**Hand-over note after the visit: a building survey company that makes up its own field equipment**

They inspect the voids under floors and above ceilings, where crawling in is slow and unsafe. They want a 3D-printed FPV camera tank: a small radio-driven tracked vehicle, steered from its own live picture. They will take 10 a year.

**Size and mass**
- At most 220 mm long, 200 mm wide and 180 mm high, with the camera at any angle.
- At most 900 g.
- It clears rubble 15 mm high between the tracks.

**Driving**
- 0.2 m/s on the flat.
- It climbs a 1 in 5 ramp and turns on the spot.

**Seeing**
- The camera looks 80° to each side, 35° up and 15° down.
- The vehicle lights its own way in the dark.
- Their handsets send at 2.4 GHz and their goggles receive analogue video at 5.8 GHz. They need 20 m of range in an open void.

**Power**
- 7.4 V supply, 8 W on average, 0.7 h between charges.
- It charges from the 12 to 19 V adapters in their vans, which have 5.5 x 2.1 mm plugs.

**Rough handling**
- A hand leans on the top with 100 N.
- Anything that stands on top takes a 25 N sideways knock when the vehicle rolls over. The camera is the worst case.
- Dry, dusty air, 0 to 40 °C.

**Later use and repair**
- There must be places on top for at least two more instruments.
- Battery, motor or a broken length of track is changed on site with hand tools and no soldering.

**Our side**
The job goes to our small filament-printing shop. It has no metal-cutting machines, and one person assembles everything.

## Design

**What the void asks for**

I size the drive at the 900 g limit, which is 8.8 N. A 1 in 5 ramp takes 1.7 N, and I allow a tenth of the weight, 0.9 N, for drag in the tracks: 2.6 N in all. Turning on the spot scrubs the tracks sideways. With friction of 0.5, 128.5 mm between axles and 140 mm between track centres, each track needs 0.5 x 8.8 x 128.5 / 4 / 140 = 1.0 N, plus 0.4 N of drag.

The other cases are the 100 N hand on the deck and the 25 N knock on the camera head.

**Motors inside the tracks**

The obvious place for the motors is the hull. Two gear motors 18.8 mm thick along its walls would leave 51.6 of the 89.2 mm inside, and the main board is 64 mm wide. Each wheel would also overhang on one shaft end.

I put each motor inside its track instead. A pod 26 mm wide runs between the two halves of each wheel. This needs a motor with a shaft on both sides, which the yellow TT gear motor has: its shaft is 36.8 mm long, in a wheel 40 mm wide. A metal gear motor with a single shaft would reach only one half.

The 1:120 version is rated at 0.04 N m. At the 27.6 mm pitch radius that gives 1.4 N a track, 2.9 N for both, and 6.2 N a track at stall. The ramp takes nine tenths of the rating and turning the whole of it, with drag and friction assumed. A 1:48 gear would give 1.2 N for both tracks at the same motor load, less than half of what the ramp needs. At 80 rpm, twelve teeth of 14.3 mm pitch give 0.23 m/s.

The wheel halves are pressed onto the shaft's flats. A 12.4 mm collar on each hub turns behind a lip of the pod, so a half cannot walk off.

**A track that can be mended and tightened**

A one-piece belt would have to be changed whole. Printed links on pins can be changed singly. The pins are 34 mm lengths of 1.75 mm filament, gripped at the far end; a punch through a 0.5 mm skin drives one out.

Thirty links measure 429.0 mm, and the path round the wheels is 428.6 mm. The spare 0.4 mm makes the upper run sag by √(3 x 128.5 x 0.4 / 8) = 4.4 mm. An error of 0.05 mm a link adds up to 1.5 mm, so the track needs a take-up. The idler runs in two 686 bearings in a carrier that moves from 1 mm back to 2 mm forward. A 1 in 3 wedge drives it, drawn by an M3 screw at 0.17 mm a turn. The key reaches the screw through a slot in the idler, with the track on.

**Hull and deck**

The hull carries both lower pod halves in one print, so the axles need no alignment. Its floor is 18 mm above the ground. Side beams close the pods from above.

The deck has five equal square ports, turned by 45°. The turret and the lamp bar take two, and blanking plates close three. A row of three ports lies along the middle and leaves about 47 mm of the 2.4 mm top. With the hand's load spread over the whole top, which spans 85 mm, the stress there is (100 x 85 / 8) / (47 x 2.4² / 6) = 24 MPa. PETG yields at about 45 MPa, but the port corners raise the local stress. A hand on the rear half alone has only half that section under it, which makes about 47 MPa.

**A turret that takes the knock beside its servo**

If the pan servo carried the turret, its spline would take every tipping load. Here the drum stands on a greased base plate, and a flanged hub holds it down from below. The knock, 82 mm up when the lens is raised, makes 2.0 N m, which the flange holds with about 75 N. The servo's horn floats in the hub and turns it by one tip, so the servo neither carries nor centres the turret.

A knock can force the turret round and tear its leads. Two lugs on the hub therefore meet two 6 mm pegs under the deck at 93° to each side. At the front of the lens the knock makes 25 x 36.8 = 920 N mm, which loads a peg with 920 / 17.7 = 52 N. That acts about 5.1 mm below the deck and makes 52 x 5.1 / 21.2 = 12.5 MPa across the peg's layers.

The tilt servo lies across the head. Outside an arm it would stick out by 22.7 mm more and sweep over more of the instrument places than the head does. Even if the whole head, about 30 g, hung 15 mm off its axis, it would need 0.004 N m of the rated 0.06 N m.

The right arm holds the servo's horn. The left one carries the leads, so it is weaker: a knock at the head's top makes 25 N x 33 mm / 61 mm³ = 13.5 MPa at the drum's top, across the layers. The fork therefore gets nine perimeters.

**Supply, boards and leads**

A two-cell 800 mAh pack would hold 5.9 Wh, which is 0.74 h at 8 W, but only when new and warm. If age and cold take a fifth each, 0.7 h needs 5.6 / (0.8 x 0.8 x 7.4) = 1.18 Ah. The pack therefore has 1200 mAh, or 8.9 Wh, and its 45 mm bed just fits between main board and transmitter. Camera and transmitter take 2 W, lamps 0.75 W and receiver 0.25 W; the drives and losses get the rest. One board holds the charger, 5 V converter, motor bridge and controller, which stops the tracks when the radio link is lost. The rocker switch cuts every drive.

The tilt and camera leads run through the hollow trunnion, left arm, drum and hub. They then hang in a slack loop for the pan and weave through relief pins. Charge and lamp leads have plug series of their own, so neither fits a wrong socket.

**What is printed and what is bought**

At ten a year, moulds are out of the question. Hull, pods, wheels, track links, deck and turret are filament prints in PETG, which keeps its shape better than PLA near warm motors and the transmitter. Each lies as its work demands: wheels disc down so that teeth and bores stand upright, links tread down so that the pull runs along the layers, deck top down.

Motors, servos, bearings, cut D-shafts, camera, radio modules, battery and screws are bought. The two FR4 circuit boards are of our own design and are soldered here. Nothing needs a lathe or a mill.

**Building and mending it**

1. Wedges, motors and idlers drop into the trays, and five screws from below hold each side beam.
2. The tracks are laid round the wheels and closed with a last pin in the lower run.
3. Board, radios and battery go into the hull.
4. The turret is built up by itself, set on the deck and screwed to its hub from below.
5. The deck is held above the hull, plugged in and fixed with four screws from below.

Service loops let the deck lift by 80 mm with its leads connected. A motor comes out with its wheels once deck, track and beam are off; the spare carries its capacitor and plug.

**Check against the brief**

- **Size:** met, against 220 x 200 x 180 mm. 196 x 180 mm, and 142 mm high with the camera nearly level. At 40° up the lens reaches 130.5 + 29 = 160 mm.
- **Mass:** met by estimate, 705 g against 900 g, of which the pack is some 66 g; even 770 g would pass. To be weighed.
- **Ground clearance:** met, 18 mm between the tracks for rubble of 15 mm.
- **Speed:** 0.23 m/s by calculation; under load, to be tested.
- **Ramp and turning:** not shown. At 900 g the ramp takes nine tenths of the motors' rating and turning takes all of it, on assumed drag and friction. Both have to be measured; if they are higher, stronger motors are needed. The treads are hard plastic, so grip is to be tested. Only gear friction holds the vehicle on a slope.
- **Camera angles:** met. 90° to each side, 40° up, 20° down, where 80°, 35° and 15° are asked.
- **Lighting:** four LEDs that face forward and do not turn with the camera; reach to be tested.
- **Radio bands:** met; the receiver must be ordered for the handsets' protocol. **Range:** to be tested, as the video aerial lies inside the hull. The 200 mW transmitter needs a licence in some countries. This stays open: the buyer must tell us where it will be used.
- **Supply:** met, 7.4 V. **Run time:** shown only for a new pack at room temperature, 1.11 h at 8 W against 0.7 h. If age and cold take a fifth each, 1.11 x 0.8 x 0.8 = 0.71 h is left. That leaves under 2 % to spare on two guessed losses, so a run at 0 °C with an aged pack has to settle it. If it falls short, the pack and its bed must grow. **Charging:** met, 12 to 19 V through a 5.5 x 2.1 mm socket.
- **Hand load:** missed by calculation when the hand leans on the rear half, as 47 MPa is above the yield. Before release the deck's top needs ribs or more thickness there; it is then to be tested at the port corners. With the hand at the rear, the nylon motor shafts also carry it, and their stress has to be worked out.
- **Knock:** missed at the pan servo. With the camera level, the left arm's 13.5 MPa is not yet shown to hold: the strength across the layers has to be measured on printed bars. At 40° up the lens stands 51 mm above the drum, and a knock there makes 21 MPa across the layers of the left arm; this is to be tested, and the arm thickened if it cracks. The glue that holds the turret's base plate in the deck is to be tested. At the front of the lens the knock twists the pan axis with 25 x 36.8 = 920 N mm, against the servo's 180 N mm at stall. The servo will be forced round as far as the stop, and whether its gears survive is to be tested, as is the stop when the turret swings into it. Before release the pan drive needs a coupling that slips well below 180 N mm. Its grip has to be worked out and tried, since it must still turn the greased turret against the pull of the leads, and so has its room in the hub. The servo can then be run against the stop to set a slipped camera straight again. A knock toward the right also presses on the tilt servo's output shaft, since the head has 0.5 mm of room before it meets that arm; this and the lamp bar are to be tested too.
- **Dust and temperature:** to be tested. The bearings are shielded, but hull and gearboxes are not sealed.
- **More instruments:** met, three places. The blanking plates are glued and must be prised out. The main board has no spare socket, so an instrument must bring its own supply. On the two places beside the turret, an instrument must stay under about 30 mm high to clear the head, and from 5 mm up it must keep 3 mm inside the plate's edge next to the turret to clear the arms.
- **Repair on site:** met. Battery and motors unplug, and links come apart with a punch.

The model does not yet have two things that are needed before release: the slipping coupling in the pan drive, and the ribs or more thickness in the rear half of the deck's top.

design.py (build123d, millimetres) builds the pieces and their assembly, and ends with product, the parts list, where each made piece names the folder of its shop programs. Its other words: bodies: what moves as one, the first standing still; joins: how the copies of a body hold; joints: a tree, each at 0 in the pose drawn; flexible: thin and springy; loops: pins that close a linkage; followers: pushed along until they touch; rolls: how it runs on the floor; cables: drawn only; order: each copy with the way it comes from, and how far; show: about six seconds of the product at work; along: threaded on before the wire is fixed; pushed: stays until it is moved on; yearly: how many are made in a year; spec: the ratings, loads, sizes and flows of such a product; drives: what moves each axis; tools: tool points with their payload. Part 1 of 2:

FILE: design.py
"""Printed FPV camera tank: two link tracks, a pan and tilt camera turret and a lamp bar. X forward, Y left, Z up."""

import functools
import math

from build123d import *


# ---------------------------------------------------------------- general
WALL = 2.4
SLIP = 0.15  # a side, where one print is pushed into another
LEAD_IN = 0.4
RUN = 0.4  # running gap
TIGHT = 0.06  # on the diameter, where a print is pressed onto a shaft or round a bearing
RIB_D, RIB_CRUSH = 1.6, 0.05  # ribs that are crushed against a servo or a horn
# tapping screws: thread, pilot (0.85 d for PETG), clearance hole, room for the head
TINY = (2.0, 1.7, 2.3, 4.4)
SMALL = (2.2, 1.9, 2.5, 4.8)
LARGE = (2.9, 2.5, 3.3, 6.4)
SMALL_COARSE = (*SMALL[:2], 2.8, SMALL[3])  # ISO 273 coarse, where pegs locate the pieces
PEG_SLOT = 0.6  # the second of two pegs stands in a slot, so much longer than wide
M3, M3_WAY = 3, 3.4
NUT_FLATS, NUT_T, NUT_H = 5.5, 2.4, 4  # lock nut ISO 10511 M3

# ---------------------------------------------------------------- tracks
PITCH = 14.3
LINKS = 30
TEETH = 12
TRACK_W = 36
TRACK_Y = 70
WHEELBASE = 128.5
PIN_H = 3.7  # from the pins to the tread, and to the link's inner face
TREAD_T = 1.6
TREAD_TAIL = 10  # the outer treads end this far behind the front pin
TREAD_NOTCH = 5  # the middle tread starts this far behind it
KNUCKLE = 2.8  # half the length of a knuckle
LUG_W = 5.2
TONGUE_W = 17.4
LUG_RAMP = (1, 2.2)  # across and up: the lugs' bevelled ends lead the track in between the discs
HINGE_PLAY = 0.2
PIN_D, PIN_L = 1.75, 34  # filament
PIN_SEAT, PIN_FREE = 1.85, 2.05
PIN_TIGHT, PIN_GRIP = 1.72, 3  # the end of the far seat grips the pin, and the discs push back one that creeps
DRIFT_D, DRIFT_SKIN = 1.2, 0.5  # a punch breaks this skin to drive a pin out
LINK_BEND = 90  # each way from straight, when the track is off its wheels
FIRST_PIN = 2.4  # the lowest pin stands this far behind the idler's axis
FLOOR_RUN = 7  # pitches that a link travels on the floor
CLOSING_PIN = 4  # in the middle of the lower run, clear of the discs
WHEEL_TURN = (-1, 0)  # the flats of drive shafts and idler axles, in teeth from the outermost lug
PITCH_R = PITCH / 2 / math.sin(math.pi / TEETH)
AXLE_X = WHEELBASE / 2
AXLE_Z = PIN_H + PITCH_R

# ---------------------------------------------------------------- wheels
WHEEL_D, WHEEL_W, DISC_T = 60, 40, 1.6
SPROCKET_T = 6.5  # with the disc
ROOT_R, TIP_R = PITCH_R - PIN_H, 28.4  # the lugs seat with their pins on the pitch circle
RIM_RAMP, TOOTH_RAMP = 0.8, (1.2, 2.4)  # bevels on the discs' inner rims and the teeth's inner ends
TOOTH_BASE, TOOTH_TIP = 8.8, 5.4
SLOTS, SLOT_R, SLOT_L, SLOT_W = 8, 17.5, 9.6, 4.4
HUB_D, HUB_T = 10, 9.8
KEEPER_D, KEEPER_Z = 12.4, 7.9  # the hub's collar, which turns behind a lip of the pod, and the foot of its cone
SHAFT_D, SHAFT_FLATS, SHAFT_L = 5.4, 3.7, 36.8  # the TT gear motor's shaft
AXLE_D, AXLE_FLAT, AXLE_L = 6, 5.5, 36  # the idler's D-shaft
AXLE_NOSE, END_FLOAT = 7.8, 0.15  # the idler's hubs bear on the inner rings only

# ---------------------------------------------------------------- side pods
POD_W, POD_H, POD_END_R = 26, 26.6, 21
BEARING_OD, BEARING_W, BEARING_Y = 13, 5, 4.8  # bearing 686, and its shoulder
CARRIER_W, CARRIER_H, CARRIER_WAIST = 2 * (BEARING_Y + BEARING_W), POD_H - 2 * WALL - 2 * SLIP, 11
CARRIER_X, CARRIER_BACK = (-13.3, 9), -11.8  # from the idler's axis: its ends, and the middle of its slanted back
TAKE_UP = (-1, 2)  # the idler's travel, which sets the sag of the track
WEDGE_BACK, WEDGE_Y, WEDGE_W, WEDGE_SLOPE = -22.5, -3.2, 7.5, 1 / 3  # a turn of its screw moves the idler 0.17
JACK_L, JACK_X, JACK_SEAT, JACK_HEAD = 20, -SLOT_R, 8.7, (5.5, 3)  # its screw ISO 4762 M3, in line with the wheel's slots
POD_WEB = 6.5  # the solid web between the motor's bed and the hollow
POD_SCREWS = [(-AXLE_X - 15.3, -7), (-AXLE_X - 15.3, 7), (POD_WEB, 0), (AXLE_X + 14.5, -8.3), (AXLE_X + 14.5, 8.3)]
POD_PEGS, POD_GRIP = [(POD_WEB, 8), (AXLE_X + WEDGE_BACK - 4, -8)], 3.5
PEG_D, PEG_H = 3, 2.5
TT_W, TT_T = 22.5, 18.8  # TT gear motor
TT_NOSE, TT_TAIL, TT_END = 11.3, 26.3, 53  # from the shaft: gearbox's two ends, motor's end
TT_LUG, TT_PEG, TT_HX, TT_HY = 14.3, 11, 20.5, 17.5
TT_TABS, TT_TAB_Y = 48, 8.2
TUNNEL_X, TUNNEL_Z, TUNNEL = -5.5, 25.5, (8, 6)  # for the motor's leads

# ---------------------------------------------------------------- hull
HULL_W, HULL_TOP, HULL_REAR = 94, 66, -87
FLOOR_Z = AXLE_Z - POD_H / 2
FLOOR_TOP = FLOOR_Z + WALL
NOSE_TOP, NOSE_X, NOSE_Z, NOSE_BAND = 87.5, 101, 57.2, 1.4
NOSE_W, CHEEK_X, CHEEK_EDGE = 51.4, 73, 1  # the nose's tip, where its upright cheeks leave the sides, and their bevelled lower edges
CHIN_X, STERN_CUT = 44, 12  # where the underside rises at both ends
BRIDGE_L = 62
LIP_H, LIP_T, RIM_FRONT = 2.7, 1.6, CHEEK_X - 1
PILLAR_D, PILLAR_GRIP = 10, 3
PILLARS = [(x, y) for x in (-70, 64) for y in (-39, 39)]
BOSS_D = 6
BOARD_X, BOARD_ENDS, BOARD_W, BOARD_T = -50, (-24, 40), 64, 1.6
BOARD_Z = FLOOR_TOP + 4.4
BOARD_HOLES = [(x, y) for x in (-20.5, 36.5) for y in (-28.5, 28.5)]
BATTERY, BATTERY_X = (45, 55, 12), 15.3  # it lifts out just behind the video transmitter
PAD_L, PAD_T, PAD_SQUEEZE = 50, 3, 1  # foam
CLAMP_X, CLAMP_Y, CLAMP_W, CLAMP_T = BATTERY_X + 3.7, 31, 12, 3.6
CLAMP_Z = FLOOR_TOP + BATTERY[2] + PAD_T - PAD_SQUEEZE
VTX_X, VTX_Z, VTX_SIZE, VTX_HOLES, VTX_T = 52, 38, 27, 20, 1.2  # 20 x 20 mount
VTX_SHIELD, SINK, SINK_H = 3.8, 14, 7
AERIAL_AT, AERIAL_D, AERIAL_L, AERIAL_Z = (24, -39), 4, 30, FLOOR_Z + 7
RECEIVER, RECEIVER_X, RECEIVER_Z = (18, 11, 1.2), -45, 50
SWITCH_Y, CHARGE_Y, PANEL_Z, SWITCH_PANEL = -14, 20, 51, 1.2
SWITCH_CUT, SWITCH_TILT, CHARGE_HOLE = (19.2, 13), 10, 8.2
VENT_W, VENT_PITCH = 2, 4.5

# ---------------------------------------------------------------- deck
DECK_X, DECK_L, DECK_W, DECK_Z = -2, 150, 94, 76
BEVEL, SKIRT = 13, 1.4
DECK_UNDER = DECK_Z - WALL
PLATE, PLATE_T, PORT, PORT_STEP = 30, 1.6, 25, 25
PLATE_TOP = DECK_Z + PLATE_T
PAN_X = DECK_X
LAMP_PORT_X = PAN_X + 2 * PORT_STEP
BLANK_PORTS = [(PAN_X + PORT_STEP, -PORT_STEP), (PAN_X + PORT_STEP, PORT_STEP), (PAN_X - 2 * PORT_STEP, 0)]
POSTS, POST_D, POST_PILOT = [(-13, -20), (-13, 20)], 8, (5.6, 1.5)  # from the pan axis

# ---------------------------------------------------------------- micro servo
SERVO_L, SERVO_W, SERVO_UP, SERVO_DOWN, SERVO_AX = 22.8, 12.2, 6.8, 15.9, 6.1
SERVO_EARS, SERVO_EAR_T, SERVO_HOLES = 32.3, 2.5, 27.8
SERVO_COLLAR, SERVO_COLLAR_H, SERVO_GEAR, SERVO_GEAR_X = 11.6, 4, 5.6, -6.6
SPLINE_D, SPLINE_H, SPLINE_TEETH = 4.8, 3, 21
SERVO_MID = SERVO_AX - SERVO_L / 2
SERVO_LEAD_Z = 4 - SERVO_DOWN
SPLINE_TOP = SERVO_UP + SERVO_COLLAR_H + SPLINE_H
HORN_TOP, HORN_T, HORN_HUB, HORN_TIP = SPLINE_TOP + 1.2, 1.5, 7.2, 4.4
PAN_HORN, TILT_HORN = 12.4, 18

# ---------------------------------------------------------------- turret
COLLAR_H, JOURNAL, FLANGE_D, FLANGE_H = 6, 21, 26, 7.6
JOURNAL_PLAY, FLANGE_PLAY = 0.25, 0.2
PAN_STOPS, STOP_D, STOP_H = [(-18, -4.5), (-18, 4.5)], 6, 7  # pegs under the deck, from the pan axis
STOP_LUG, STOP_LUG_TURN = (18.6, 5), 56  # the hub's lugs, which meet the pegs at 93 degrees to each side
FORK_Z = PLATE_TOP  # the drum stands on the turret base, which is its greased thrust face
HUB_Z = PLATE_TOP - COLLAR_H - FLANGE_PLAY - FLANGE_H
HUB_H = FORK_Z - HUB_Z
HUB_SCREWS, HUB_PEGS, HUB_GRIP = [(4.4, 5.9), (-4.4, -5.9)], [(-4.6, 5.9), (4.6, -5.9)], 7.5
PLUG_WAY, LEAD_SLOT = (8.6, 5), 4.2  # a servo's plug passes
HORN_SUNK, HORN_ROOM = 2, 0.5  # the pan horn in the hub
PAN_SERVO_Z = HUB_Z + HORN_SUNK - HORN_TOP
CRADLE_Z, CRADLE_T = PAN_SERVO_Z + SERVO_EAR_T, 4.8
RELIEF_PINS, RELIEF_D, RELIEF_H = [(-5.5, 10.6), (-13.5, 11.5), (-21.3, 10.6)], 3.6, 6  # on each side
DRUM_D, DRUM_H, DRUM_SLOPE = 28.4, 30.4, 8.8
ARM_W, ARM_IN, ARM_OUT, ARM_FOOT = 13.6, 14, 22, 8.6
ARM_BOSS_R, ARM_BOSS_T = 9.3, 2
CHANNEL_W, CHANNEL_FLOOR, GROOVE_W, GROOVE_FLOOR = 8.8, 20, 4.4, 18.4
COVER_T, COVER_UP_T, PLUG_H = 1.6, 2, 6.5
COVER_SCREW = (-6.6, -5, DRUM_H - 3.4)
TRUNNION_D, TRUNNION_BORE, TRUNNION_END = 12, 9.4, 11.2
LEAD_GAP, LEAD_SWEEP = 12.6, (-70, 85)  # the trunnion is cut back where the leads cross its rim
THRUST_D, THRUST_T = 16, 0.3  # the head's sideways stop
TILT_Z = 130.5
ARM_H = TILT_Z - FORK_Z
TILT_POSE = 2

# ---------------------------------------------------------------- camera head
HEAD_REAR, HEAD_FRONT, HEAD_W, HEAD_H = -23, 29.5, 27, 21
HEAD_WALL, HEAD_EDGE, SEAM = 1.4, 0.7, 0.25
HEAD_IN = HEAD_W / 2 - HEAD_WALL
TILT_SERVO_Y = SERVO_UP + SLIP - HEAD_IN
SERVO_RIBS, LEAD_WAY = (-14.5, 3.5), 7.8
HEAD_SCREWS, HEAD_PEGS, HEAD_GRIP = [(-19.8, 2), (22, -10.3), (22, 10.3)], [(-19.8, 9), (14.5, -10)], 4
CAMERA_W, CAMERA_L = 14, 11
CAMERA_X = HEAD_FRONT - HEAD_WALL  # the lock ring draws the camera to the front wall
LENS_THREAD, LENS_D, LENS_L = 12, 14, 4.7  # M12 x 0.5
RING_D, RING_T, RING_RIBS = 15.8, 2.4, 24
RING_X = HEAD_FRONT - CAMERA_X  # from the camera's front
LENS_SEAT, LENS_SOCKET = RING_X + RING_T + 0.2, 6

# ---------------------------------------------------------------- lamp bar, from the middle of its port
LAMPS, LAMP_PITCH, LAMP_H = 4, 15.4, 11
BAR_L, BAR_H, BAR_BACK, BAR_FACE, BEZEL_FACE = 66, 13.4, 6, 9.3, 14.5
BAR_CLIP, BAR_CLIP_X = 1.5, 12.3
LAMP_RING, LAMP_MOUTH, LAMP_THROAT, LAMP_CONE, BEZEL_TAB = 16, 11.4, 7, 3.6, 6.4
FOOT_BACK, FOOT_W, FOOT_H, RIDGE_W, RIDGE_H = -7, 32, 13, 12, 2.4
LAMP_BOARD, LAMP_WIRES = (58, 9, 1.0), 3.6
LAMP_SCREWS, LAMP_CLAMP, LAMP_WAY_X = [(0, -9), (0, 9)], (16, 36), 1
LAMP_YS = [(k - (LAMPS - 1) / 2) * LAMP_PITCH for k in range(LAMPS)]
LED = (3, 5.7, 0.9)  # 5730 package

# ---------------------------------------------------------------- plugs on the main board
# kind: pins, pitch, length, width, height with the plug in
PLUGS = {"VH2": (2, 3.96, 7.9, 8.5, 16.5), "VH3": (3, 3.96, 11.8, 8.5, 16.5), "PH2": (2, 2, 5.9, 4.5, 8), "PH3": (3, 2, 7.9, 4.5, 8), "PH4": (4, 2, 9.9, 4.5, 8), "KK3": (3, 2.54, 7.6, 5.8, 14),
         "XH2": (2, 2.5, 7.4, 5.75, 9.8), "ZH2": (2, 1.5, 4.5, 3.5, 5.6)}
CORE_D, SERVO_CORE_D = 0.8, 1.1  # flat leads
LOOP_X, LOOP_Z, LOOP_R, DECK_LIFT = -68, 67, 8, 80  # service loops over the board, which let the deck be lifted with its leads plugged in
# use: kind, x, y on the board, angle
SOCKETS = {
    "battery": ("VH3", -7, 26, 0),
    "switch": ("VH2", -17.5, 5, 90),
    "charge": ("XH2", 28, 20, 90),  # a series of its own, so that the adapter's lead fits no other socket
    "left motor": ("PH2", 9, 28, 0),
    "right motor": ("PH2", 9, -28, 0),
    "receiver": ("PH4", -6, -28, 0),
    "video": ("PH3", 20, -19.6, 90),
    "camera": ("PH3", 20, -10.2, 90),
    "tilt": ("KK3", 19.5, -0.4, 90),
    "pan": ("KK3", 19.5, 9.4, 90),
    "lamp": ("ZH2", 20, 19, 90),  # a series of its own, so that it can't change places with a motor
}

LOW = (Align.CENTER, Align.CENTER, Align.MIN)
CUT = Mode.SUBTRACT
UP, DOWN, FORE, AFT, LEFT, RIGHT = (0, 0, 1), (0, 0, -1), (1, 0, 0), (-1, 0, 0), (0, 1, 0), (0, -1, 0)


# ================================================================ features
def both(size):
    return -size / 2, size / 2


def block(x, y, z, mode=Mode.ADD):
    """A box between two values on each axis."""
    with Locations((sum(x) / 2, sum(y) / 2, sum(z) / 2)):
        Box(abs(x[1] - x[0]), abs(y[1] - y[0]), abs(z[1] - z[0]), mode=mode)


def rod(d, at, way, length, mode=Mode.ADD, end=None):
    """A cylinder, or a cone to the diameter end, from a point along a direction."""
    with Locations(Plane(at, z_dir=way)):
        if end:
            Cone(d / 2, end / 2, length, align=LOW, mode=mode)
        else:
            Cylinder(d / 2, length, align=LOW, mode=mode)


def bore(d, at, way, depth):
    """A hole with a lead-in at its mouth."""
    rod(d, at, way, depth, CUT)
    rod(d + 2 * LEAD_IN, at, way, LEAD_IN, CUT, end=d)


def peg_holes(d, pegs, z, way, depth, neck=None):
    """For two pegs: a round hole, and a slot that points at it, each with a lead-in. With neck, their floors narrow to that width at 45 degrees."""
    for at, longer in zip(pegs, (0, PEG_SLOT)):
        mouth = Plane((*at, z), x_dir=Vector(pegs[1]) - Vector(pegs[0]), z_dir=way)
        stages = [(0, d, depth, 0), (0, d + 2 * LEAD_IN, LEAD_IN, 45)] + ([(depth, d, (d - neck) / 2, 45)] if neck else [])
        for start, wide, deep, taper in stages:
            with BuildSketch(mouth.offset(start), mode=Mode.PRIVATE) as hole:
                if longer:
                    SlotCenterToCenter(longer, wide)
                else:
                    Circle(wide / 2)
            extrude(hole.sketch, amount=deep, dir=way, taper=taper, mode=CUT)


def peg(d, at, way, length):
    """A locating peg with a chamfered tip."""
    rod(d, at, way, length - LEAD_IN)
    rod(d, Vector(at) + Vector(way) * (length - LEAD_IN), way, LEAD_IN, end=d - 2 * LEAD_IN)


def screw_hole(screw, seat, way, grip, sunk):
    """Clearance from the head's seat along way, and a counterbore behind the seat."""
    rod(screw[2], seat, way, grip, CUT)
    rod(screw[3], seat, -Vector(way), sunk, CUT)


def nut_pocket(seat, reach):
    """Room for a lock nut that bears on the plane seat, and slides in along that plane's x between two walls that hold its flats."""
    with BuildSketch(seat, mode=Mode.PRIVATE) as pocket:
        RegularPolygon((NUT_FLATS + SLIP) / 2, 6, major_radius=False)
        Rectangle(reach, NUT_FLATS + SLIP, align=(Align.MIN, Align.CENTER))
    extrude(pocket.sketch, amount=NUT_H + 2 * SLIP, dir=seat.z_dir, mode=CUT)


def crush_rib(touch, into, way, length):
    """A round rib with a lead-in at its end; it runs along way from the point touch of a part's face, and presses into that face."""
    peg(RIB_D, Vector(touch) - Vector(into) * (RIB_D / 2 - RIB_CRUSH), way, length)


def prism(points, plane, span, mode=Mode.ADD):
    """A polygon on a plane, extruded between two distances from it."""
    with BuildSketch(plane.offset(min(span)), mode=Mode.PRIVATE) as outline:
        Polygon(*points, align=None)
    extrude(outline.sketch, amount=abs(span[1] - span[0]), dir=plane.z_dir, mode=mode)


def diamond(side, z, mode=Mode.ADD):
    """A square that stands at 45 degrees, as the deck's ports do."""
    with Locations((0, 0, sum(z) / 2)):
        Box(side, side, abs(z[1] - z[0]), rotation=(0, 0, 45), mode=mode)


# ================================================================ running gear
def make_track_link():
    """Origin on the front pin, tread up."""
    slope = PIN_H - KNUCKLE
    under = PIN_H - TREAD_T
    fork = TONGUE_W / 2 + HINGE_PLAY
    rail = TRACK_W / 2 - LUG_W
    nose = [(0, PIN_H), (KNUCKLE, slope), (KNUCKLE, 0)]
    with BuildPart() as link:
        # edge: tread over the tooth pocket, and the drive lug
        with BuildSketch(Plane.XZ.offset(rail)):
            Polygon((-TREAD_TAIL, PIN_H - 0.8), (-TREAD_TAIL + 0.8, under), (-KNUCKLE - 0.8, under), (-KNUCKLE, under - 0.8), (-KNUCKLE, 0), *nose[::-1], (-TREAD_TAIL, PIN_H), align=None)
            with BuildLine():
                EllipticalCenterArc((0, 0), KNUCKLE, PIN_H, start_angle=180, arc_size=180)
                Line((KNUCKLE, 0), (-KNUCKLE, 0))
            make_face()
        extrude(amount=LUG_W)
        # side rail, which runs between the sprockets
        with BuildSketch(Plane.XZ.offset(fork)):
            with BuildLine():
                Polyline((0, -PIN_H), (2 - TREAD_TAIL, -PIN_H), (-TREAD_TAIL, 2 - PIN_H), (-TREAD_TAIL, PIN_H), *nose)
                EllipticalCenterArc((0, 0), KNUCKLE, PIN_H, start_angle=270, arc_size=90)
            make_face()
        extrude(amount=rail - fork)
        edge = -TRACK_W / 2
        prism([(edge, LUG_RAMP[1] - PIN_H), (edge, -PIN_H), (edge + LUG_RAMP[0], -PIN_H)], Plane.YZ, both(PITCH), CUT)
        mirror(about=Plane.XZ)
        # cross bar and the middle knuckle
        bar = [(-TREAD_TAIL, -2), (-TREAD_NOTCH - 1, -0.4), (0.8 - TREAD_NOTCH, 1.2), (0.8 - TREAD_NOTCH, PIN_H - 0.8), (-TREAD_NOTCH, PIN_H)]
        prism([*bar, (-TREAD_TAIL, PIN_H)], Plane.XZ, both(2 * fork))
        with BuildSketch(Plane.XZ):
            with BuildLine():
                Polyline((-PITCH, -PIN_H), (1.2 - PITCH, -PIN_H), bar[0], (-TREAD_TAIL, PIN_H), *[(-PITCH - x, z) for x, z in nose])
                EllipticalCenterArc((-PITCH, 0), KNUCKLE, PIN_H, start_angle=180, arc_size=90)
            make_face()
        extrude(amount=TONGUE_W / 2, both=True)
        # the pin goes in from the left, and is pressed home in the far seat
        grip = PIN_L / 2 - PIN_GRIP
        bore(PIN_SEAT, (0, -fork, 0), RIGHT, grip - fork - LEAD_IN)
        rod(PIN_TIGHT, (0, -grip, 0), LEFT, LEAD_IN, CUT, end=PIN_SEAT)
        rod(PIN_TIGHT, (0, -grip, 0), RIGHT, PIN_GRIP, CUT)
        rod(DRIFT_D, (0, DRIFT_SKIN + edge, 0), LEFT, LUG_W, CUT)
        # the near seat and the free hole stand off by their play, so that a pulled track keeps its pitch
        bore(PIN_SEAT, ((PIN_D - PIN_SEAT) / 2, TRACK_W / 2, 0), RIGHT, TRACK_W / 2 - fork)
        bore(PIN_FREE, ((PIN_FREE - PIN_D) / 2 - PITCH, TONGUE_W / 2, 0), RIGHT, TONGUE_W)
    return link.part


def make_track_pin():
    with BuildPart() as pin:
        Cylinder(PIN_D / 2, PIN_L)
    return pin.part


def wheel_blank():
    """Disc, sprocket and hub of a wheel's half; outer face on z = 0, a tooth gap along x."""
    foot = math.sqrt(ROOT_R**2 - (TOOTH_BASE / 2) ** 2) - 0.1
    cone = (KEEPER_D - HUB_D) / 2
    with BuildPart(mode=Mode.PRIVATE) as wheel:
        with BuildSketch():
            Circle(ROOT_R)
            with PolarLocations(0, TEETH, start_angle=180 / TEETH):
                Polygon((foot, -TOOTH_BASE / 2), (TIP_R - 0.8, -TOOTH_TIP / 2), (TIP_R, 0.8 - TOOTH_TIP / 2), (TIP_R, TOOTH_TIP / 2 - 0.8), (TIP_R - 0.8, TOOTH_TIP / 2), (foot, TOOTH_BASE / 2), align=None)
        extrude(amount=SPROCKET_T)
        over, rim = TIP_R + 0.2, WHEEL_D / 2
        with BuildSketch(Plane.XZ):
            Polygon((over - TOOTH_RAMP[1], SPROCKET_T), (over, SPROCKET_T - TOOTH_RAMP[0]), (over, SPROCKET_T), align=None)
        revolve(axis=Axis.Z, mode=CUT)
        with BuildSketch(Plane.XZ):
            Polygon((0, 0), (rim - 0.3, 0), (rim, 0.3), (rim, DISC_T - RIM_RAMP), (over, DISC_T), (0, DISC_T), align=None)
        revolve(axis=Axis.Z)
        # hub with its collar: tray and side beam close round it, so that the half can't leave its shaft
        with BuildSketch(Plane.XZ):
            Polygon((0, SPROCKET_T), (HUB_D / 2, SPROCKET_T), (HUB_D / 2, KEEPER_Z), (KEEPER_D / 2, KEEPER_Z + cone), (KEEPER_D / 2, HUB_T), (0, HUB_T), align=None)
        revolve(axis=Axis.Z)
        with BuildSketch():
            with PolarLocations(SLOT_R, SLOTS):
                Rectangle(SLOT_L, SLOT_W)
        extrude(amount=SPROCKET_T, mode=CUT)
    return wheel.part


def make_wheel_half():
    """A drive wheel's half."""
    with BuildPart() as wheel:
        add(wheel_blank())
        # blind bore, pressed onto the two flats of the TT shaft
        with BuildSketch(Plane.XY.offset((WHEEL_W - SHAFT_L) / 2)):
            Circle((SHAFT_D - TIGHT) / 2)
            Rectangle(SHAFT_FLATS - TIGHT, HUB_D, mode=Mode.INTERSECT)
        extrude(amount=HUB_T, mode=CUT)
        rod(SHAFT_D + 0.6, (0, 0, HUB_T), DOWN, 0.8, CUT, end=SHAFT_FLATS + 0.6)
    return wheel.part


def make_idler_half():
    end = (WHEEL_W - CARRIER_W) / 2 - END_FLOAT
    with BuildPart() as wheel:
        add(wheel_blank())
        # nose for the 686's inner ring, and a blind bore, pressed onto the 6 mm D-shaft
        rod(AXLE_NOSE, (0, 0, HUB_T), UP, end - HUB_T)
        with BuildSketch(Plane.XY.offset((WHEEL_W - AXLE_L) / 2)):
            Circle((AXLE_D - TIGHT) / 2)
            with Locations((AXLE_FLAT - AXLE_D - TIGHT / 2, 0)):
                Rectangle(AXLE_D, HUB_D, mode=Mode.INTERSECT)
        extrude(amount=HUB_T, mode=CUT)
        rod(AXLE_D + 0.4, (0, 0, end), DOWN, 0.9, CUT, end=2 * AXLE_FLAT - AXLE_D - 0.4)
    return wheel.part


def slant(y):
    """The x of the face where carrier and wedge meet, y outboard of the track's middle."""
    return CARRIER_BACK - WEDGE_SLOPE * y


def make_idler_carrier():
    # it holds both bearings and slides in the pod; origin on the idler's axis, y outboard
    seat, half = BEARING_OD - TIGHT, CARRIER_W / 2
    with BuildPart() as carrier:
        block(CARRIER_X, both(CARRIER_W), both(CARRIER_H))
        split(bisect_by=Plane((CARRIER_BACK, 0, 0), z_dir=(1, WEDGE_SLOPE, 0)), keep=Keep.TOP)
        for face in (carrier.faces().sort_by(Axis.Z)[k] for k in (0, -1)):
            chamfer(face.edges(), LEAD_IN)
        rod(CARRIER_WAIST, (0, -half, 0), LEFT, CARRIER_W, CUT)
        for s in (-1, 1):
            bore(seat, (0, s * half, 0), (0, -s, 0), BEARING_W)
            rod(seat - 2 * SLIP, (0, s * BEARING_Y, 0), (0, -s, 0), (seat - CARRIER_WAIST) / 2, CUT, end=CARRIER_WAIST)
    return carrier.part


def make_take_up_wedge():
    # its screw draws it outboard between the pod's cross wall and the carrier, which it pushes forward; in the carrier's coordinates
    inner, outer = (WEDGE_Y + y for y in both(WEDGE_W))
    heel = inner + 1  # its sharp corner is cut off square
    with BuildPart() as wedge:
        prism([(WEDGE_BACK, inner), (slant(heel), inner), (slant(heel), heel), (slant(outer), outer), (WEDGE_BACK, outer)], Plane.XY, both(CARRIER_H))
        for face in (wedge.faces().sort_by(Axis.Z)[k] for k in (0, -1)):
            chamfer(face.edges(), LEAD_IN)
        bore(M3_WAY, (JACK_X, outer, 0), RIGHT, WEDGE_W)
        nut_pocket(Plane((JACK_X, WEDGE_Y + NUT_H / 2 + SLIP, 0), x_dir=UP, z_dir=RIGHT), CARRIER_H)
    return wedge.part


def pod_outline():
    """A whole side pod about its middle: hull tray below z = 0, side beam above."""
    with BuildPart(mode=Mode.PRIVATE) as pod:
        with BuildSketch(Plane.XZ):
            SlotCenterToCenter(WHEELBASE, 2 * POD_END_R)
            Rectangle(2 * WHEELBASE, POD_H, mode=Mode.INTERSECT)
        extrude(amount=POD_W / 2, both=True)
    return pod.part


def pod_room():
    # what a pod holds: the gear motor at the rear, the idler's carrier in front
    rear = -AXLE_X
    with BuildPart(mode=Mode.PRIVATE) as room:
        block((rear - TT_NOSE - SLIP, rear + TT_END + 10), both(TT_T + 0.2), both(TT_W))
        block((rear + 13.5, rear + TT_END + 0.5), both(6), both(TT_W + 2.2))  # the motor's strap
        block((rear - TT_LUG - 3, rear), both(3.6), both(6))  # its lug
        rod(4.2, (rear + TT_PEG, -TT_T / 2 - 2.2, 0), LEFT, TT_T + 4.4)  # its peg, on either side
        block((13, AXLE_X + WEDGE_BACK - 8), both(POD_W - 2 * WALL), both(POD_H - 2 * WALL))
        block((AXLE_X + WEDGE_BACK, AXLE_X + CARRIER_X[1] + TAKE_UP[1]), both(CARRIER_W + 2 * SLIP), both(CARRIER_H + 2 * SLIP))
        # bed of the take-up screw; a key reaches it through any slot of the idler, with the track on
        rod(M3_WAY, (AXLE_X + JACK_X, -POD_W / 2, 0), LEFT, POD_W)
        head = JACK_SEAT + JACK_HEAD[1] + SLIP
        rod(JACK_HEAD[0] + 2 * SLIP, (AXLE_X + JACK_X, -head, 0), LEFT, 2 * head)
        # ways for the hubs, with a lip outside each collar; the idler's are as long as its travel
        neck, collar, lip = HUB_D / 2 + RUN, KEEPER_D / 2 + RUN, WHEEL_W / 2 - KEEPER_Z
        way = [(POD_W / 2, neck), (lip, neck), (lip - collar + neck, collar)]
        way += [(-y, r) for y, r in way[::-1]]
        travel = [AXLE_X + x for x in TAKE_UP]
        for x in (rear, *travel):
            with BuildSketch():
                Polygon((x, POD_W / 2), *[(x + r, y) for y, r in way], (x, -POD_W / 2), align=None)
            revolve(axis=Axis((x, 0, 0), LEFT))
        prism([*way, *[(y, -r) for y, r in way[::-1]]], Plane.YZ, travel)
    return room.part


def make_side_beam():
    with BuildPart() as beam:
        add(pod_outline())
        split(bisect_by=Plane.XY, keep=Keep.TOP)
        add(pod_room(), mode=CUT)
        for x, y in POD_SCREWS:
            bore(SMALL[1], (x, y, 0), UP, 7.5)
        for x, y in POD_PEGS:
            peg(PEG_D, (x, y, 0), DOWN, PEG_H)
    return beam.part


# ================================================================ hull
def make_hull():
    side = [(HULL_REAR, HULL_TOP), (HULL_REAR, FLOOR_Z + STERN_CUT), (HULL_REAR + STERN_CUT, FLOOR_Z), (CHIN_X, FLOOR_Z), (NOSE_X, NOSE_Z - NOSE_BAND), (NOSE_X, NOSE_Z), (NOSE_TOP, HULL_TOP)]
    flank = [(HULL_REAR, HULL_W / 2), (CHEEK_X, HULL_W / 2), (NOSE_X, NOSE_W / 2)]
    plan = [*[(x, -y) for x, y in flank], *flank[::-1]]
    seat = HULL_TOP - LIP_H
    vtx = [(VTX_X + x, y) for x in both(VTX_HOLES) for y in both(VTX_HOLES)]
    with BuildPart(mode=Mode.PRIVATE) as skin:
        prism(side, Plane.XZ, both(2 * HULL_W))
        prism(plan, Plane.XY, (0, 2 * HULL_TOP), Mode.INTERSECT)
        chamfer([e for e in skin.edges() if CHEEK_X < e.center().X < NOSE_X - 1 and e.center().Z < NOSE_Z - NOSE_BAND], CHEEK_EDGE)
    with BuildPart(mode=Mode.PRIVATE) as room:  # it ends in an upright wall, as the nose's slope would hang in the air inside
        prism([(HULL_REAR, 2 * HULL_TOP), *side[1:5], (NOSE_X, 2 * HULL_TOP)], Plane.XZ, both(2 * HULL_W))
        prism(plan, Plane.XY, (0, 2 * HULL_TOP), Mode.INTERSECT)
        split(bisect_by=Plane.YZ.offset(NOSE_TOP - 2), keep=Keep.BOTTOM)
        offset(amount=-WALL, kind=Kind.INTERSECTION)
    with BuildPart(mode=Mode.PRIVATE) as fittings:
        for x, y in PILLARS:
            rod(PILLAR_D, (x, y, FLOOR_Z), UP, seat - FLOOR_Z)
            block((x - 2, x + 2), (y * 1.09, math.copysign(HULL_W / 2, y)), (FLOOR_Z, seat - 1))
        for x, y in BOARD_HOLES:
            rod(BOSS_D, (BOARD_X + x, y, FLOOR_Z), UP, BOARD_Z - FLOOR_Z)
        for x, y in vtx:
            rod(BOSS_D - 1, (x, y, FLOOR_Z), UP, VTX_Z - FLOOR_Z)
        for s in (-1, 1):
            rod(BOSS_D + 0.6, (CLAMP_X, s * CLAMP_Y, FLOOR_Z), UP, CLAMP_Z - FLOOR_Z)
            edge = BATTERY_X + s * (BATTERY[0] / 2 + 0.3)
            block((edge, edge + s * LIP_T), both(40), (FLOOR_Z, FLOOR_TOP + 6))
        rod(AERIAL_D + 4, (*AERIAL_AT, FLOOR_Z), UP, AERIAL_Z + 8 - FLOOR_Z)
        add(skin.part, mode=Mode.INTERSECT)
    with BuildPart(mode=Mode.PRIVATE) as tray:
        add(pod_outline())
        split(bisect_by=Plane.XY, keep=Keep.BOTTOM)
        add(pod_room(), mode=CUT)
        for x, y in POD_SCREWS:
            screw_hole(SMALL_COARSE, (x, y, -POD_GRIP), UP, POD_GRIP, POD_H)
            if abs(x) > AXLE_X:  # at both ends the heads lie in open notches
                block((x, x + math.copysign(POD_END_R, x)), (y - SMALL[3] / 2, y + SMALL[3] / 2), (-POD_H, -POD_GRIP), CUT)
        peg_holes(PEG_D + 2 * SLIP, POD_PEGS, 0, DOWN, PEG_H + 0.5)
    with BuildPart() as hull:
        add(skin.part)
        add(room.part, mode=CUT)
        add(fittings.part)
        # the two motor trays, on bridges between the wheels
        for s in (-1, 1):
            with Locations((0, s * TRACK_Y, AXLE_Z)):
                add(tray.part)
            # the fork that the take-up screw's head bears on
            jack = AXLE_X + JACK_X
            block((AXLE_X + WEDGE_BACK, jack + JACK_HEAD[0] / 2), (s * (TRACK_Y + JACK_SEAT - LIP_T), s * (TRACK_Y + JACK_SEAT)), (FLOOR_Z, AXLE_Z))
            block((AXLE_X + WEDGE_BACK, jack + JACK_HEAD[0] / 2), (s * (TRACK_Y + JACK_SEAT), s * (TRACK_Y + POD_W / 2)), (FLOOR_Z, AXLE_Z - JACK_HEAD[0] / 2 - 2 * SLIP))
            rod(M3_WAY, (jack, s * TRACK_Y, AXLE_Z), (0, s, 0), JACK_SEAT, CUT)
            block(both(BRIDGE_L), (s * HULL_W / 2, s * (TRACK_Y - POD_W / 2)), (FLOOR_Z, AXLE_Z))
            with Locations((TUNNEL_X, s * (HULL_W / 2 + 5), TUNNEL_Z)):
                Box(TUNNEL[0], 20, TUNNEL[1], mode=CUT)
        # screw holes
        for x, y in PILLARS:
            screw_hole(LARGE, (x, y, seat - PILLAR_GRIP), UP, PILLAR_GRIP, HULL_TOP)
        for x, y in BOARD_HOLES:
            bore(SMALL[1], (BOARD_X + x, y, BOARD_Z), DOWN, 5.6)
        for x, y in vtx:
            bore(TINY[1], (x, y, VTX_Z), DOWN, 5.6)
        for s in (-1, 1):
            bore(SMALL[1], (CLAMP_X, s * CLAMP_Y, CLAMP_Z), DOWN, 7)
        bore(AERIAL_D + 0.1, (*AERIAL_AT, AERIAL_Z + 8), DOWN, 8)
        # rear wall: a notch for the rocker switch 19.2 x 13, which a tongue of the deck closes, and the charge socket
        with Locations((HULL_REAR, SWITCH_Y, PANEL_Z - SWITCH_CUT[1] / 2)):
            Box(2 * WALL, SWITCH_CUT[0], HULL_TOP, align=LOW, mode=CUT)
            with Locations((SWITCH_PANEL + WALL / 2, 0, 0)):
                Box(WALL, SWITCH_CUT[0] + 4, HULL_TOP, align=LOW, mode=CUT)
        rod(CHARGE_HOLE, (HULL_REAR, CHARGE_Y, PANEL_Z), FORE, WALL, CUT)
        # air comes in under the video transmitter and leaves at the rear
        with Locations((VTX_X, 0, FLOOR_Z)):
            with GridLocations(0, VENT_PITCH, 1, 3):
                Box(24, VENT_W, VTX_Z - FLOOR_Z, align=LOW, mode=CUT)
        with Locations((HULL_REAR + WALL / 2, 0, 37)):
            with GridLocations(0, VENT_PITCH, 1, 9):
                Box(WALL, VENT_W, 8, mode=CUT)
    return hull.part


def make_battery_clamp():
    # a bar that presses the pack down through a strip of foam
    with BuildPart() as clamp:
        with BuildSketch():
            SlotCenterToCenter(2 * CLAMP_Y, CLAMP_W, rotation=90)
            with GridLocations(0, 2 * CLAMP_Y, 1, 2):
                Circle(SMALL[2] / 2, mode=CUT)
        extrude(amount=CLAMP_T)
    return clamp.part


# ================================================================ deck
def make_deck():
    """Origin under the pan axis, on the hull's rim."""
    top, under, foot = DECK_Z - HULL_TOP, DECK_UNDER - HULL_TOP, CRADLE_Z + CRADLE_T - HULL_TOP
    rear, front, half = HULL_REAR + WALL + 0.3 - DECK_X, RIM_FRONT - 0.3 - DECK_X, HULL_W / 2 - WALL - 0.3
    with BuildPart() as deck:
        with BuildSketch(Plane.XY.offset(SKIRT)):
            Rectangle(DECK_L + 2 * BEVEL, DECK_W + 2 * BEVEL)
        with BuildSketch(Plane.XY.offset(top)):
            Rectangle(DECK_L, DECK_W)
        loft(ruled=True)
        for sx in (-1, 1):
            for sy in (-1, 1):
                split(bisect_by=Plane((sx * DECK_L / 2, sy * DECK_W / 2, top), z_dir=(sx * (top - SKIRT), sy * (top - SKIRT), BEVEL)), keep=Keep.BOTTOM)
        extrude(deck.faces().sort_by(Axis.Z)[0], amount=SKIRT, dir=DOWN)
        # locating lip and hollow underside
        block((rear, front), both(2 * half), (-LIP_H, 0))
        chamfer(deck.faces().sort_by(Axis.Z)[0].edges(), LEAD_IN)
        x0, x1 = rear + LIP_T, front - LIP_T
        prism([(x0, -LIP_H), (x1, -LIP_H), (x1, under), (x0 + 7, under), (x0, under - 4.6)], Plane.XZ, both(2 * (half - LIP_T)), CUT)
        # the tongue over the switch, and the posts for the hull's screws and the servo cradle
        tongue = SWITCH_CUT[0] / 2 - 2 * SLIP
        block((HULL_REAR - DECK_X, rear + LIP_T), (SWITCH_Y - tongue, SWITCH_Y + tongue), (PANEL_Z + SWITCH_CUT[1] / 2 - HULL_TOP, 0))
        for x, y in PILLARS:
            rod(PILLAR_D - 1, (x - DECK_X, y, -LIP_H), UP, under + LIP_H)
            bore(LARGE[1], (x - DECK_X, y, -LIP_H), UP, 7.5)
        for x, y in POSTS:
            rod(POST_D, (x, y, foot), UP, under - foot)
            rod(POST_D, (x, y, under - 2), UP, 2, end=POST_D + 4)
            peg(POST_PILOT[0], (x, y, foot), DOWN, POST_PILOT[1])
            bore(LARGE[1], (x, y, foot - POST_PILOT[1]), UP, POST_PILOT[1] + 9.2)
        for x, y in PAN_STOPS:
            rod(STOP_D, (x, y, under - STOP_H), UP, STOP_H)
        # five square ports
        with Locations((0, 0), (LAMP_PORT_X - DECK_X, 0), *[(x - DECK_X, y) for x, y in BLANK_PORTS]):
            diamond(PORT, (under, top), CUT)
    return deck.part


def port_plate(depth):
    """A plate on z = 0 with its spigot for a port of the deck."""
    with BuildPart(mode=Mode.PRIVATE) as plate:
        diamond(PLATE, (0, PLATE_T))
        fillet(plate.edges().filter_by(Axis.Z), 0.6)
        chamfer(plate.faces().sort_by(Axis.Z)[-1].edges(), 0.3)
        diamond(PORT - 2 * SLIP, (-depth, 0))
        chamfer(plate.faces().sort_by(Axis.Z)[0].edges(), LEAD_IN)
    return plate.part


def make_deck_plate():
    with BuildPart() as plate:
        add(port_plate(WALL))
        diamond(PORT - 2 * SLIP - 2 * LIP_T, (-WALL, 0), CUT)
    return plate.part


def make_turret_base():
    with BuildPart() as base:
        add(port_plate(COLLAR_H - PLATE_T))
        bore(JOURNAL + JOURNAL_PLAY, (0, 0, PLATE_T - COLLAR_H), UP, COLLAR_H)
    return base.part


# ================================================================ lamp bar
def make_lamp_body():
    """Foot and back bar; origin on the deck, in the middle of its port."""
    low, high = LAMP_H - BAR_H / 2, LAMP_H + BAR_H / 2
    with BuildPart() as body:
        prism([(FOOT_BACK, PLATE_T), (BAR_FACE + 2.2, PLATE_T), (BAR_FACE, low - 1.5), (BAR_FACE, FOOT_H), (FOOT_BACK, FOOT_H)], Plane.XZ, both(FOOT_W))
        diamond(PLATE - 0.8, (0, FOOT_H), Mode.INTERSECT)
        prism([(-RIDGE_W / 2, FOOT_H), (RIDGE_W / 2, FOOT_H), (0, FOOT_H + RIDGE_H)], Plane.YZ, (FOOT_BACK, BAR_FACE))
        add(port_plate(WALL - 2 * SLIP))  # short of the deck's underside, so that the clamp bears on the deck
        prism([(BAR_BACK, low + 0.8), (BAR_BACK + 0.8, low), (BAR_FACE, low), (BAR_FACE, high), (BAR_FACE - 0.7, high), (BAR_BACK, high - 3.2)], Plane.XZ, both(BAR_L))
        for s in (-1, 1):  # pointed ends, which locate the bezel
            prism([(BAR_FACE, low), (BAR_CLIP_X, LAMP_H), (BAR_FACE, high)], Plane.XZ, (s * (BAR_L / 2 - BAR_CLIP), s * BAR_L / 2))
        # way for the lamps' lead
        prism([(-2, -WALL), (4, -WALL), (4, 4), (BAR_FACE, 7.5), (BAR_FACE, LAMP_H + 2), (2, LAMP_H + 2), (-2, LAMP_H - 2)], Plane.XZ, both(6), CUT)
        for x, y in LAMP_SCREWS:
            bore(SMALL[1], (x, y, 2 * SLIP - WALL), UP, 7.8)
    return body.part


def make_lamp_clamp():
    # it spans the port from below, and bears on z = 0
    with BuildPart() as clamp:
        with BuildSketch():
            RectangleRounded(*LAMP_CLAMP, 1)
            with Locations((LAMP_WAY_X, 0)):
                Circle(3.75, mode=CUT)  # the lamps' plug passes
            with Locations(*LAMP_SCREWS):
                Circle(SMALL[2] / 2, mode=CUT)
        extrude(amount=-WALL)
    return clamp.part


def make_lamp_bezel():
    """Origin in the middle of its back."""
    depth, (long, high, thick) = BEZEL_FACE - BAR_FACE, LAMP_BOARD
    with BuildPart() as bezel:
        upper = [(0, BAR_H / 2), (0.6, BAR_H / 2), (depth - 1.2, BEZEL_TAB / 2), (depth, BEZEL_TAB / 2)]
        prism([*upper, *[(x, -z) for x, z in upper[::-1]]], Plane.XZ, both(BAR_L))
        for y in LAMP_YS:
            rod(LAMP_RING, (0, y, 0), FORE, depth)
        for s in (-1, 1):
            prism([(0, -BAR_H / 2), (BAR_CLIP_X - BAR_FACE + SLIP, 0), (0, BAR_H / 2)], Plane.XZ, (s * (BAR_L / 2 - BAR_CLIP - SLIP), s * BAR_L / 2), CUT)
        for y in LAMP_YS:
            rod(LAMP_THROAT, (0, y, 0), FORE, depth, CUT)
            rod(LAMP_MOUTH, (depth, y, 0), AFT, LAMP_CONE, CUT, end=LAMP_THROAT)
        # bed of the lamp board, and room for its resistors and leads
        block((0, thick), both(long + 2 * SLIP), both(high + 2 * SLIP), CUT)
        for k in (-1, 0, 1):
            block((0, thick + 1.2), (k * LAMP_PITCH - 2.9, k * LAMP_PITCH + 2.9), both(6.2), CUT)
    return bezel.part


def make_lamp_board():
    with BuildPart() as board:
        Box(*LAMP_BOARD, align=LOW)
    return board.part


def make_lamp_led():
    with BuildPart() as led:
        Box(*LED, align=LOW)
        fillet(led.edges().filter_by(Axis.Z), 0.6)
    return led.part


# ================================================================ turret
def horn_outline(arms, reach, more=0.0):
    """A servo horn seen along its axis, first arm along x."""
    root, tip = HORN_HUB / 2 - 0.8 + more, HORN_TIP / 2 + more
    with BuildSketch(mode=Mode.PRIVATE) as outline:
        Circle(HORN_HUB / 2 + more)
        with PolarLocations(0, arms):
            Polygon((0, -root), (reach - HORN_TIP / 2, -tip), (reach - HORN_TIP / 2, tip), (0, root), align=None)
        with PolarLocations(reach - HORN_TIP / 2, arms):
            Circle(tip)
    return outline.sketch


def make_pan_hub():
    # it runs in the turret base, and its flange keeps the turret down
    with BuildPart() as hub:
        Cylinder(FLANGE_D / 2, FLANGE_H, align=LOW)
        for s in (-1, 1):  # lugs for the deck's stops, clear of the leads' slot
            with Locations(Location((0, 0, 0), (0, 0, s * STOP_LUG_TURN))):
                Box(*STOP_LUG, FLANGE_H - 1, align=(Align.MIN, Align.CENTER, Align.MIN))
        peg(JOURNAL, (0, 0, FLANGE_H), UP, HUB_H - FLANGE_H)
        for x, y in HUB_PEGS:
            peg(PEG_D, (x, y, HUB_H), UP, PEG_H)
        # the horn has room all round, and only one tip is held between two ribs: the servo turns the turret, and neither carries nor centres it
        extrude(Rot(0, 0, 90) * horn_outline(2, PAN_HORN + HORN_TIP / 2, HORN_ROOM), amount=HORN_SUNK + HORN_ROOM, dir=UP, mode=CUT)
        for s in (-1, 1):
            crush_rib((s * HORN_TIP / 2, PAN_HORN - HORN_TIP / 2, HORN_SUNK + HORN_ROOM), (-s, 0, 0), DOWN, HORN_SUNK + HORN_ROOM)
        for x, y in HUB_SCREWS:
            screw_hole(SMALL_COARSE, (x, y, HUB_H - HUB_GRIP), UP, HUB_GRIP, HUB_H)
        # the plugs drop through the middle; the leads are then laid forward into the slot
        block(both(PLUG_WAY[0]), both(PLUG_WAY[1]), (0, HUB_H), CUT)
        prism([(0, 0), (FLANGE_D / 2, 0), (FLANGE_D / 2, FLANGE_H - 1), (7.5, FLANGE_H - 1), (0, FLANGE_H + 6.5)], Plane.XZ, both(LEAD_SLOT), CUT)
    return hub.part


def make_servo_cradle():
    # the pan servo comes from below, and its ears bear on z = 0
    with BuildPart() as cradle:
        with BuildSketch():
            with Locations((SERVO_MID, 0)):
                RectangleRounded(SERVO_EARS + 5, 30, 4)
            with Locations((POSTS[0][0], 0)):
                SlotCenterToCenter(2 * POSTS[1][1], POST_D + 3, rotation=90)
            with Locations((SERVO_MID, 0)):
                Rectangle(SERVO_L + 0.5, SERVO_W + 0.5, mode=CUT)
            with Locations(POSTS[0]):
                Circle(LARGE[2] / 2, mode=CUT)
            with Locations(POSTS[1]):
                SlotCenterToCenter(PEG_SLOT, LARGE[2], rotation=90, mode=CUT)
        extrude(amount=CRADLE_T)
        # sockets for the pilots of the deck's posts
        peg_holes(POST_PILOT[0] + 2 * SLIP, POSTS, CRADLE_T, DOWN, POST_PILOT[1] + SLIP, neck=LARGE[2])
        for x in both(SERVO_HOLES):
            rod(TINY[1], (SERVO_MID + x, 0, 0), UP, CRADLE_T, CUT)
        # the turret's leads weave through three pins on each side, which keeps their pull off the plugs
        for x, y in RELIEF_PINS:
            for s in (-1, 1):
                rod(RELIEF_D, (x, s * y, 0), DOWN, RELIEF_H)
                rod(RELIEF_D + 1.2, (x, s * y, -RELIEF_H), UP, 0.6)
                rod(RELIEF_D + 1.2, (x, s * y, 0.6 - RELIEF_H), UP, 0.7, end=RELIEF_D)
    return cradle.part

def make_fork():
    """Drum and both arms; origin in the middle of the drum's underside."""
    r, w, c = DRUM_D / 2, ARM_W / 2, CHANNEL_W / 2
    split_y = ARM_IN + COVER_UP_T
    horn_y = TILT_SERVO_Y - HORN_TOP
    with BuildPart(mode=Mode.PRIVATE) as room:
        prism([(-r, 8), (r, 8), (r, DRUM_H - 17), (c, DRUM_H - 7), (c, DRUM_H), (-c, DRUM_H), (-c, DRUM_H - 7), (-r, DRUM_H - 17)], Plane.XZ, both(DRUM_D))
        rod(DRUM_D - 2 * WALL, (0, 0, 0), UP, DRUM_H, Mode.INTERSECT)
        # the left arm is hollow only at the trunnion; below it a narrow groove leaves it its strength
        bay = [(split_y, ARM_H - 14), (CHANNEL_FLOOR, ARM_H - 10), (CHANNEL_FLOOR, ARM_H)]
        prism([(0, 8), (12, 8), (split_y, 12), *bay, (0, ARM_H)], Plane.YZ, both(CHANNEL_W))
        prism([(12, 8), (GROOVE_FLOOR, 16), (GROOVE_FLOOR, ARM_H), (12, ARM_H)], Plane.YZ, both(GROOVE_W))
        rod(CHANNEL_W, (0, 0, ARM_H), LEFT, CHANNEL_FLOOR)
        # a notch to the rear, in which the leads lie while the cover slides in
        prism([(ARM_IN, ARM_H), (GROOVE_FLOOR, ARM_H), (GROOVE_FLOOR, ARM_H + 4.6), (ARM_IN, ARM_H + 9)], Plane.YZ, (-ARM_W, 0))
    with BuildPart() as fork:
        Cylinder(r, DRUM_H, align=LOW)
        chamfer(fork.edges().filter_by(GeomType.CIRCLE).sort_by(Axis.Z)[0], RUN)
        prism([(-r, 0), (r, 0), (r, DRUM_H - DRUM_SLOPE), (w, DRUM_H), (-w, DRUM_H), (-r, DRUM_H - DRUM_SLOPE)], Plane.XZ, both(2 * DRUM_D), Mode.INTERSECT)
        foot = ARM_OUT - ARM_FOOT
        prism([(-foot, 0), (foot, 0), (ARM_OUT, ARM_FOOT), (ARM_OUT, ARM_H), (split_y, ARM_H), (split_y, DRUM_H), (-ARM_IN, DRUM_H), (-ARM_IN, ARM_H), (-ARM_OUT, ARM_H), (-ARM_OUT, ARM_FOOT)], Plane.YZ, both(ARM_W))
        for s in (-1, 1):  # round tops that flare toward the head
            rod(ARM_W, (0, s * ARM_OUT, ARM_H), (0, -s, 0), ARM_OUT - ARM_IN - ARM_BOSS_T, end=2 * ARM_BOSS_R)
        rod(2 * ARM_BOSS_R, (0, -ARM_IN, ARM_H), RIGHT, ARM_BOSS_T)
        add(room.part, mode=CUT)
        # right arm: room for the servo's collar and gear cover, and the horn's blind pocket
        sunk = -ARM_IN - (TILT_SERVO_Y - SERVO_UP - SERVO_COLLAR_H) + 0.3
        bore(SERVO_COLLAR + 0.6, (0, -ARM_IN, ARM_H), RIGHT, sunk)
        fan = [(11 * math.cos(math.radians(a)), ARM_H + 11 * math.sin(math.radians(a))) for a in (132, 160, 190, 220, 248)]
        prism([(0, ARM_H), *fan], Plane.XZ, (ARM_IN, ARM_IN + sunk), CUT)
        extrude(Plane((0, horn_y, ARM_H), x_dir=DOWN, z_dir=LEFT) * horn_outline(1, TILT_HORN, SLIP), amount=-ARM_IN - horn_y, dir=LEFT, mode=CUT)
        for s in (-1, 1):  # four ribs take the horn's play
            for wide, down in ((HORN_HUB, 0), (HORN_TIP, TILT_HORN - HORN_TIP / 2)):
                crush_rib((s * wide / 2, horn_y, ARM_H - down), (-s, 0, 0), LEFT, 2 * HORN_T)
        # underside and rear
        block(both(PLUG_WAY[0]), both(PLUG_WAY[1]), (0, 8), CUT)
        for x, y in HUB_SCREWS:
            bore(SMALL[1], (x, y, 0), UP, 6.5)
        peg_holes(PEG_D + 2 * SLIP, HUB_PEGS, 0, UP, PEG_H + 0.5)
        screw_hole(SMALL, COVER_SCREW, FORE, 3, 8)
    return fork.part


def make_fork_cover():
    """The black L that closes the drum and the left arm; in the fork's coordinates."""
    outer = ARM_IN + COVER_UP_T
    x, y, z = COVER_SCREW
    fan = [(TRUNNION_D * math.cos(math.radians(a)), ARM_H + TRUNNION_D * math.sin(math.radians(a))) for a in (LEAD_SWEEP[0], 0, LEAD_SWEEP[1])]
    with BuildPart(mode=Mode.PRIVATE) as gap:  # where the leads cross the trunnion's rim, with a bevel for them
        rod(2 * TRUNNION_D, (0, LEAD_GAP, ARM_H), RIGHT, LEAD_GAP - TRUNNION_END)
        rod(TRUNNION_BORE + 2 * LEAD_IN, (0, LEAD_GAP, ARM_H), LEFT, LEAD_IN, end=TRUNNION_BORE)
        prism([(0, ARM_H), *fan], Plane.XZ, (-outer, 0), Mode.INTERSECT)
    with BuildPart() as cover:
        block(both(ARM_W), (SLIP - ARM_IN, outer), (DRUM_H, DRUM_H + COVER_T))
        block(both(ARM_W), (ARM_IN, outer), (DRUM_H, ARM_H))
        rod(2 * ARM_BOSS_R, (0, ARM_IN, ARM_H), LEFT, COVER_UP_T)
        # hollow trunnion for the head, and the keel that plugs into the drum
        rod(THRUST_D, (0, ARM_IN, ARM_H), RIGHT, THRUST_T)
        peg(TRUNNION_D, (0, ARM_IN, ARM_H), RIGHT, ARM_IN - TRUNNION_END)
        bore(TRUNNION_BORE, (0, outer, ARM_H), RIGHT, outer)
        add(gap.part, mode=CUT)
        prism([(-10.5, DRUM_H), (-10.5, DRUM_H - PLUG_H + 0.6), (-9.9, DRUM_H - PLUG_H), (outer - PLUG_H, DRUM_H - PLUG_H), (outer, DRUM_H - PLUG_H / 2), (outer, DRUM_H)], Plane.YZ, both(CHANNEL_W - 2 * SLIP))
        rod(SMALL[1], (x, y, z), FORE, ARM_W, CUT)
    return cover.part


def head_shell(side):
    """The head's half above (1) or below (-1) its seam; origin on the tilt axis."""
    ears, base = TILT_SERVO_Y - SERVO_EAR_T, TILT_SERVO_Y + SERVO_DOWN + SLIP
    with BuildPart(mode=Mode.PRIVATE) as shell:
        block((HEAD_REAR, HEAD_FRONT), both(HEAD_W), (0, side * HEAD_H / 2))
        seam = shell.faces().sort_by(Axis.Z)[0 if side > 0 else -1].edges()
        chamfer([e for e in shell.edges() if e not in seam], HEAD_EDGE)
        chamfer(shell.faces().sort_by(Axis.Z)[0 if side > 0 else -1].edges(), SEAM)
        # beds of the tilt servo and the camera, and the way of their leads
        servo, camera = both(SERVO_W + 2 * SLIP), both(CAMERA_W + 2 * SLIP)
        block((SERVO_AX - SERVO_L - SLIP, SERVO_AX + SLIP), (-HEAD_IN, base), servo, CUT)
        block((SERVO_MID - SERVO_EARS / 2 - SLIP, SERVO_MID + SERVO_EARS / 2 + SLIP), (ears - SLIP, TILT_SERVO_Y + SLIP), servo, CUT)
        block((CAMERA_X - CAMERA_L - 2 * SLIP, CAMERA_X), camera, camera, CUT)
        block((SERVO_AX, CAMERA_X - CAMERA_L), (-3.4, HEAD_IN), both(10), CUT)
        block((0, SERVO_AX), (0, HEAD_IN), both(LEAD_WAY), CUT)
        rod(SERVO_COLLAR + 2 * SLIP, (0, 0, 0), RIGHT, HEAD_W, CUT)
        rod(SERVO_GEAR + 0.3, (SERVO_GEAR_X, 0, 0), RIGHT, HEAD_W, CUT)
        rod(TRUNNION_D + JOURNAL_PLAY, (0, 0, 0), LEFT, HEAD_W, CUT)
        rod(LENS_THREAD + 0.4, (CAMERA_X, 0, 0), FORE, 5, CUT)
        for x in SERVO_RIBS:  # the shells' screws crush them onto the servo's case
            crush_rib((x, -HEAD_IN, side * SERVO_W / 2), (0, 0, -side), LEFT, base + HEAD_IN - 1)
    return shell.part


def make_head_top():
    with BuildPart() as top:
        add(head_shell(1))
        for x, y in HEAD_SCREWS:
            bore(SMALL[1], (x, y, 0), UP, 7)
        peg_holes(PEG_D - 0.6 + 2 * SLIP, HEAD_PEGS, 0, UP, PEG_H + 0.5)
    return top.part


def make_head_bottom():
    with BuildPart() as bottom:
        add(head_shell(-1))
        for x, y in HEAD_SCREWS:
            screw_hole((*SMALL_COARSE[:3], 4.5), (x, y, -HEAD_GRIP), UP, HEAD_GRIP, HEAD_H)
        for x, y in HEAD_PEGS:
            peg(PEG_D - 0.6, (x, y, 0), UP, PEG_H)
    return bottom.part


def make_main_board():
    # the bare board
    with BuildPart() as board:
        with BuildSketch():
            with Locations((sum(BOARD_ENDS) / 2, 0)):
                Rectangle(BOARD_ENDS[1] - BOARD_ENDS[0], BOARD_W)
            with Locations(*BOARD_HOLES):
                Circle(2.7 / 2, mode=CUT)
            for kind, x, y, turn in (SOCKETS["battery"], SOCKETS["switch"]):  # for the pins of the two JST VH sockets
                with Locations(Location((x, y), turn)):
                    with GridLocations(PLUGS[kind][1], 0, PLUGS[kind][0], 1):
                        Circle(1.7 / 2, mode=CUT)
        extrude(amount=BOARD_T)
    return board.part
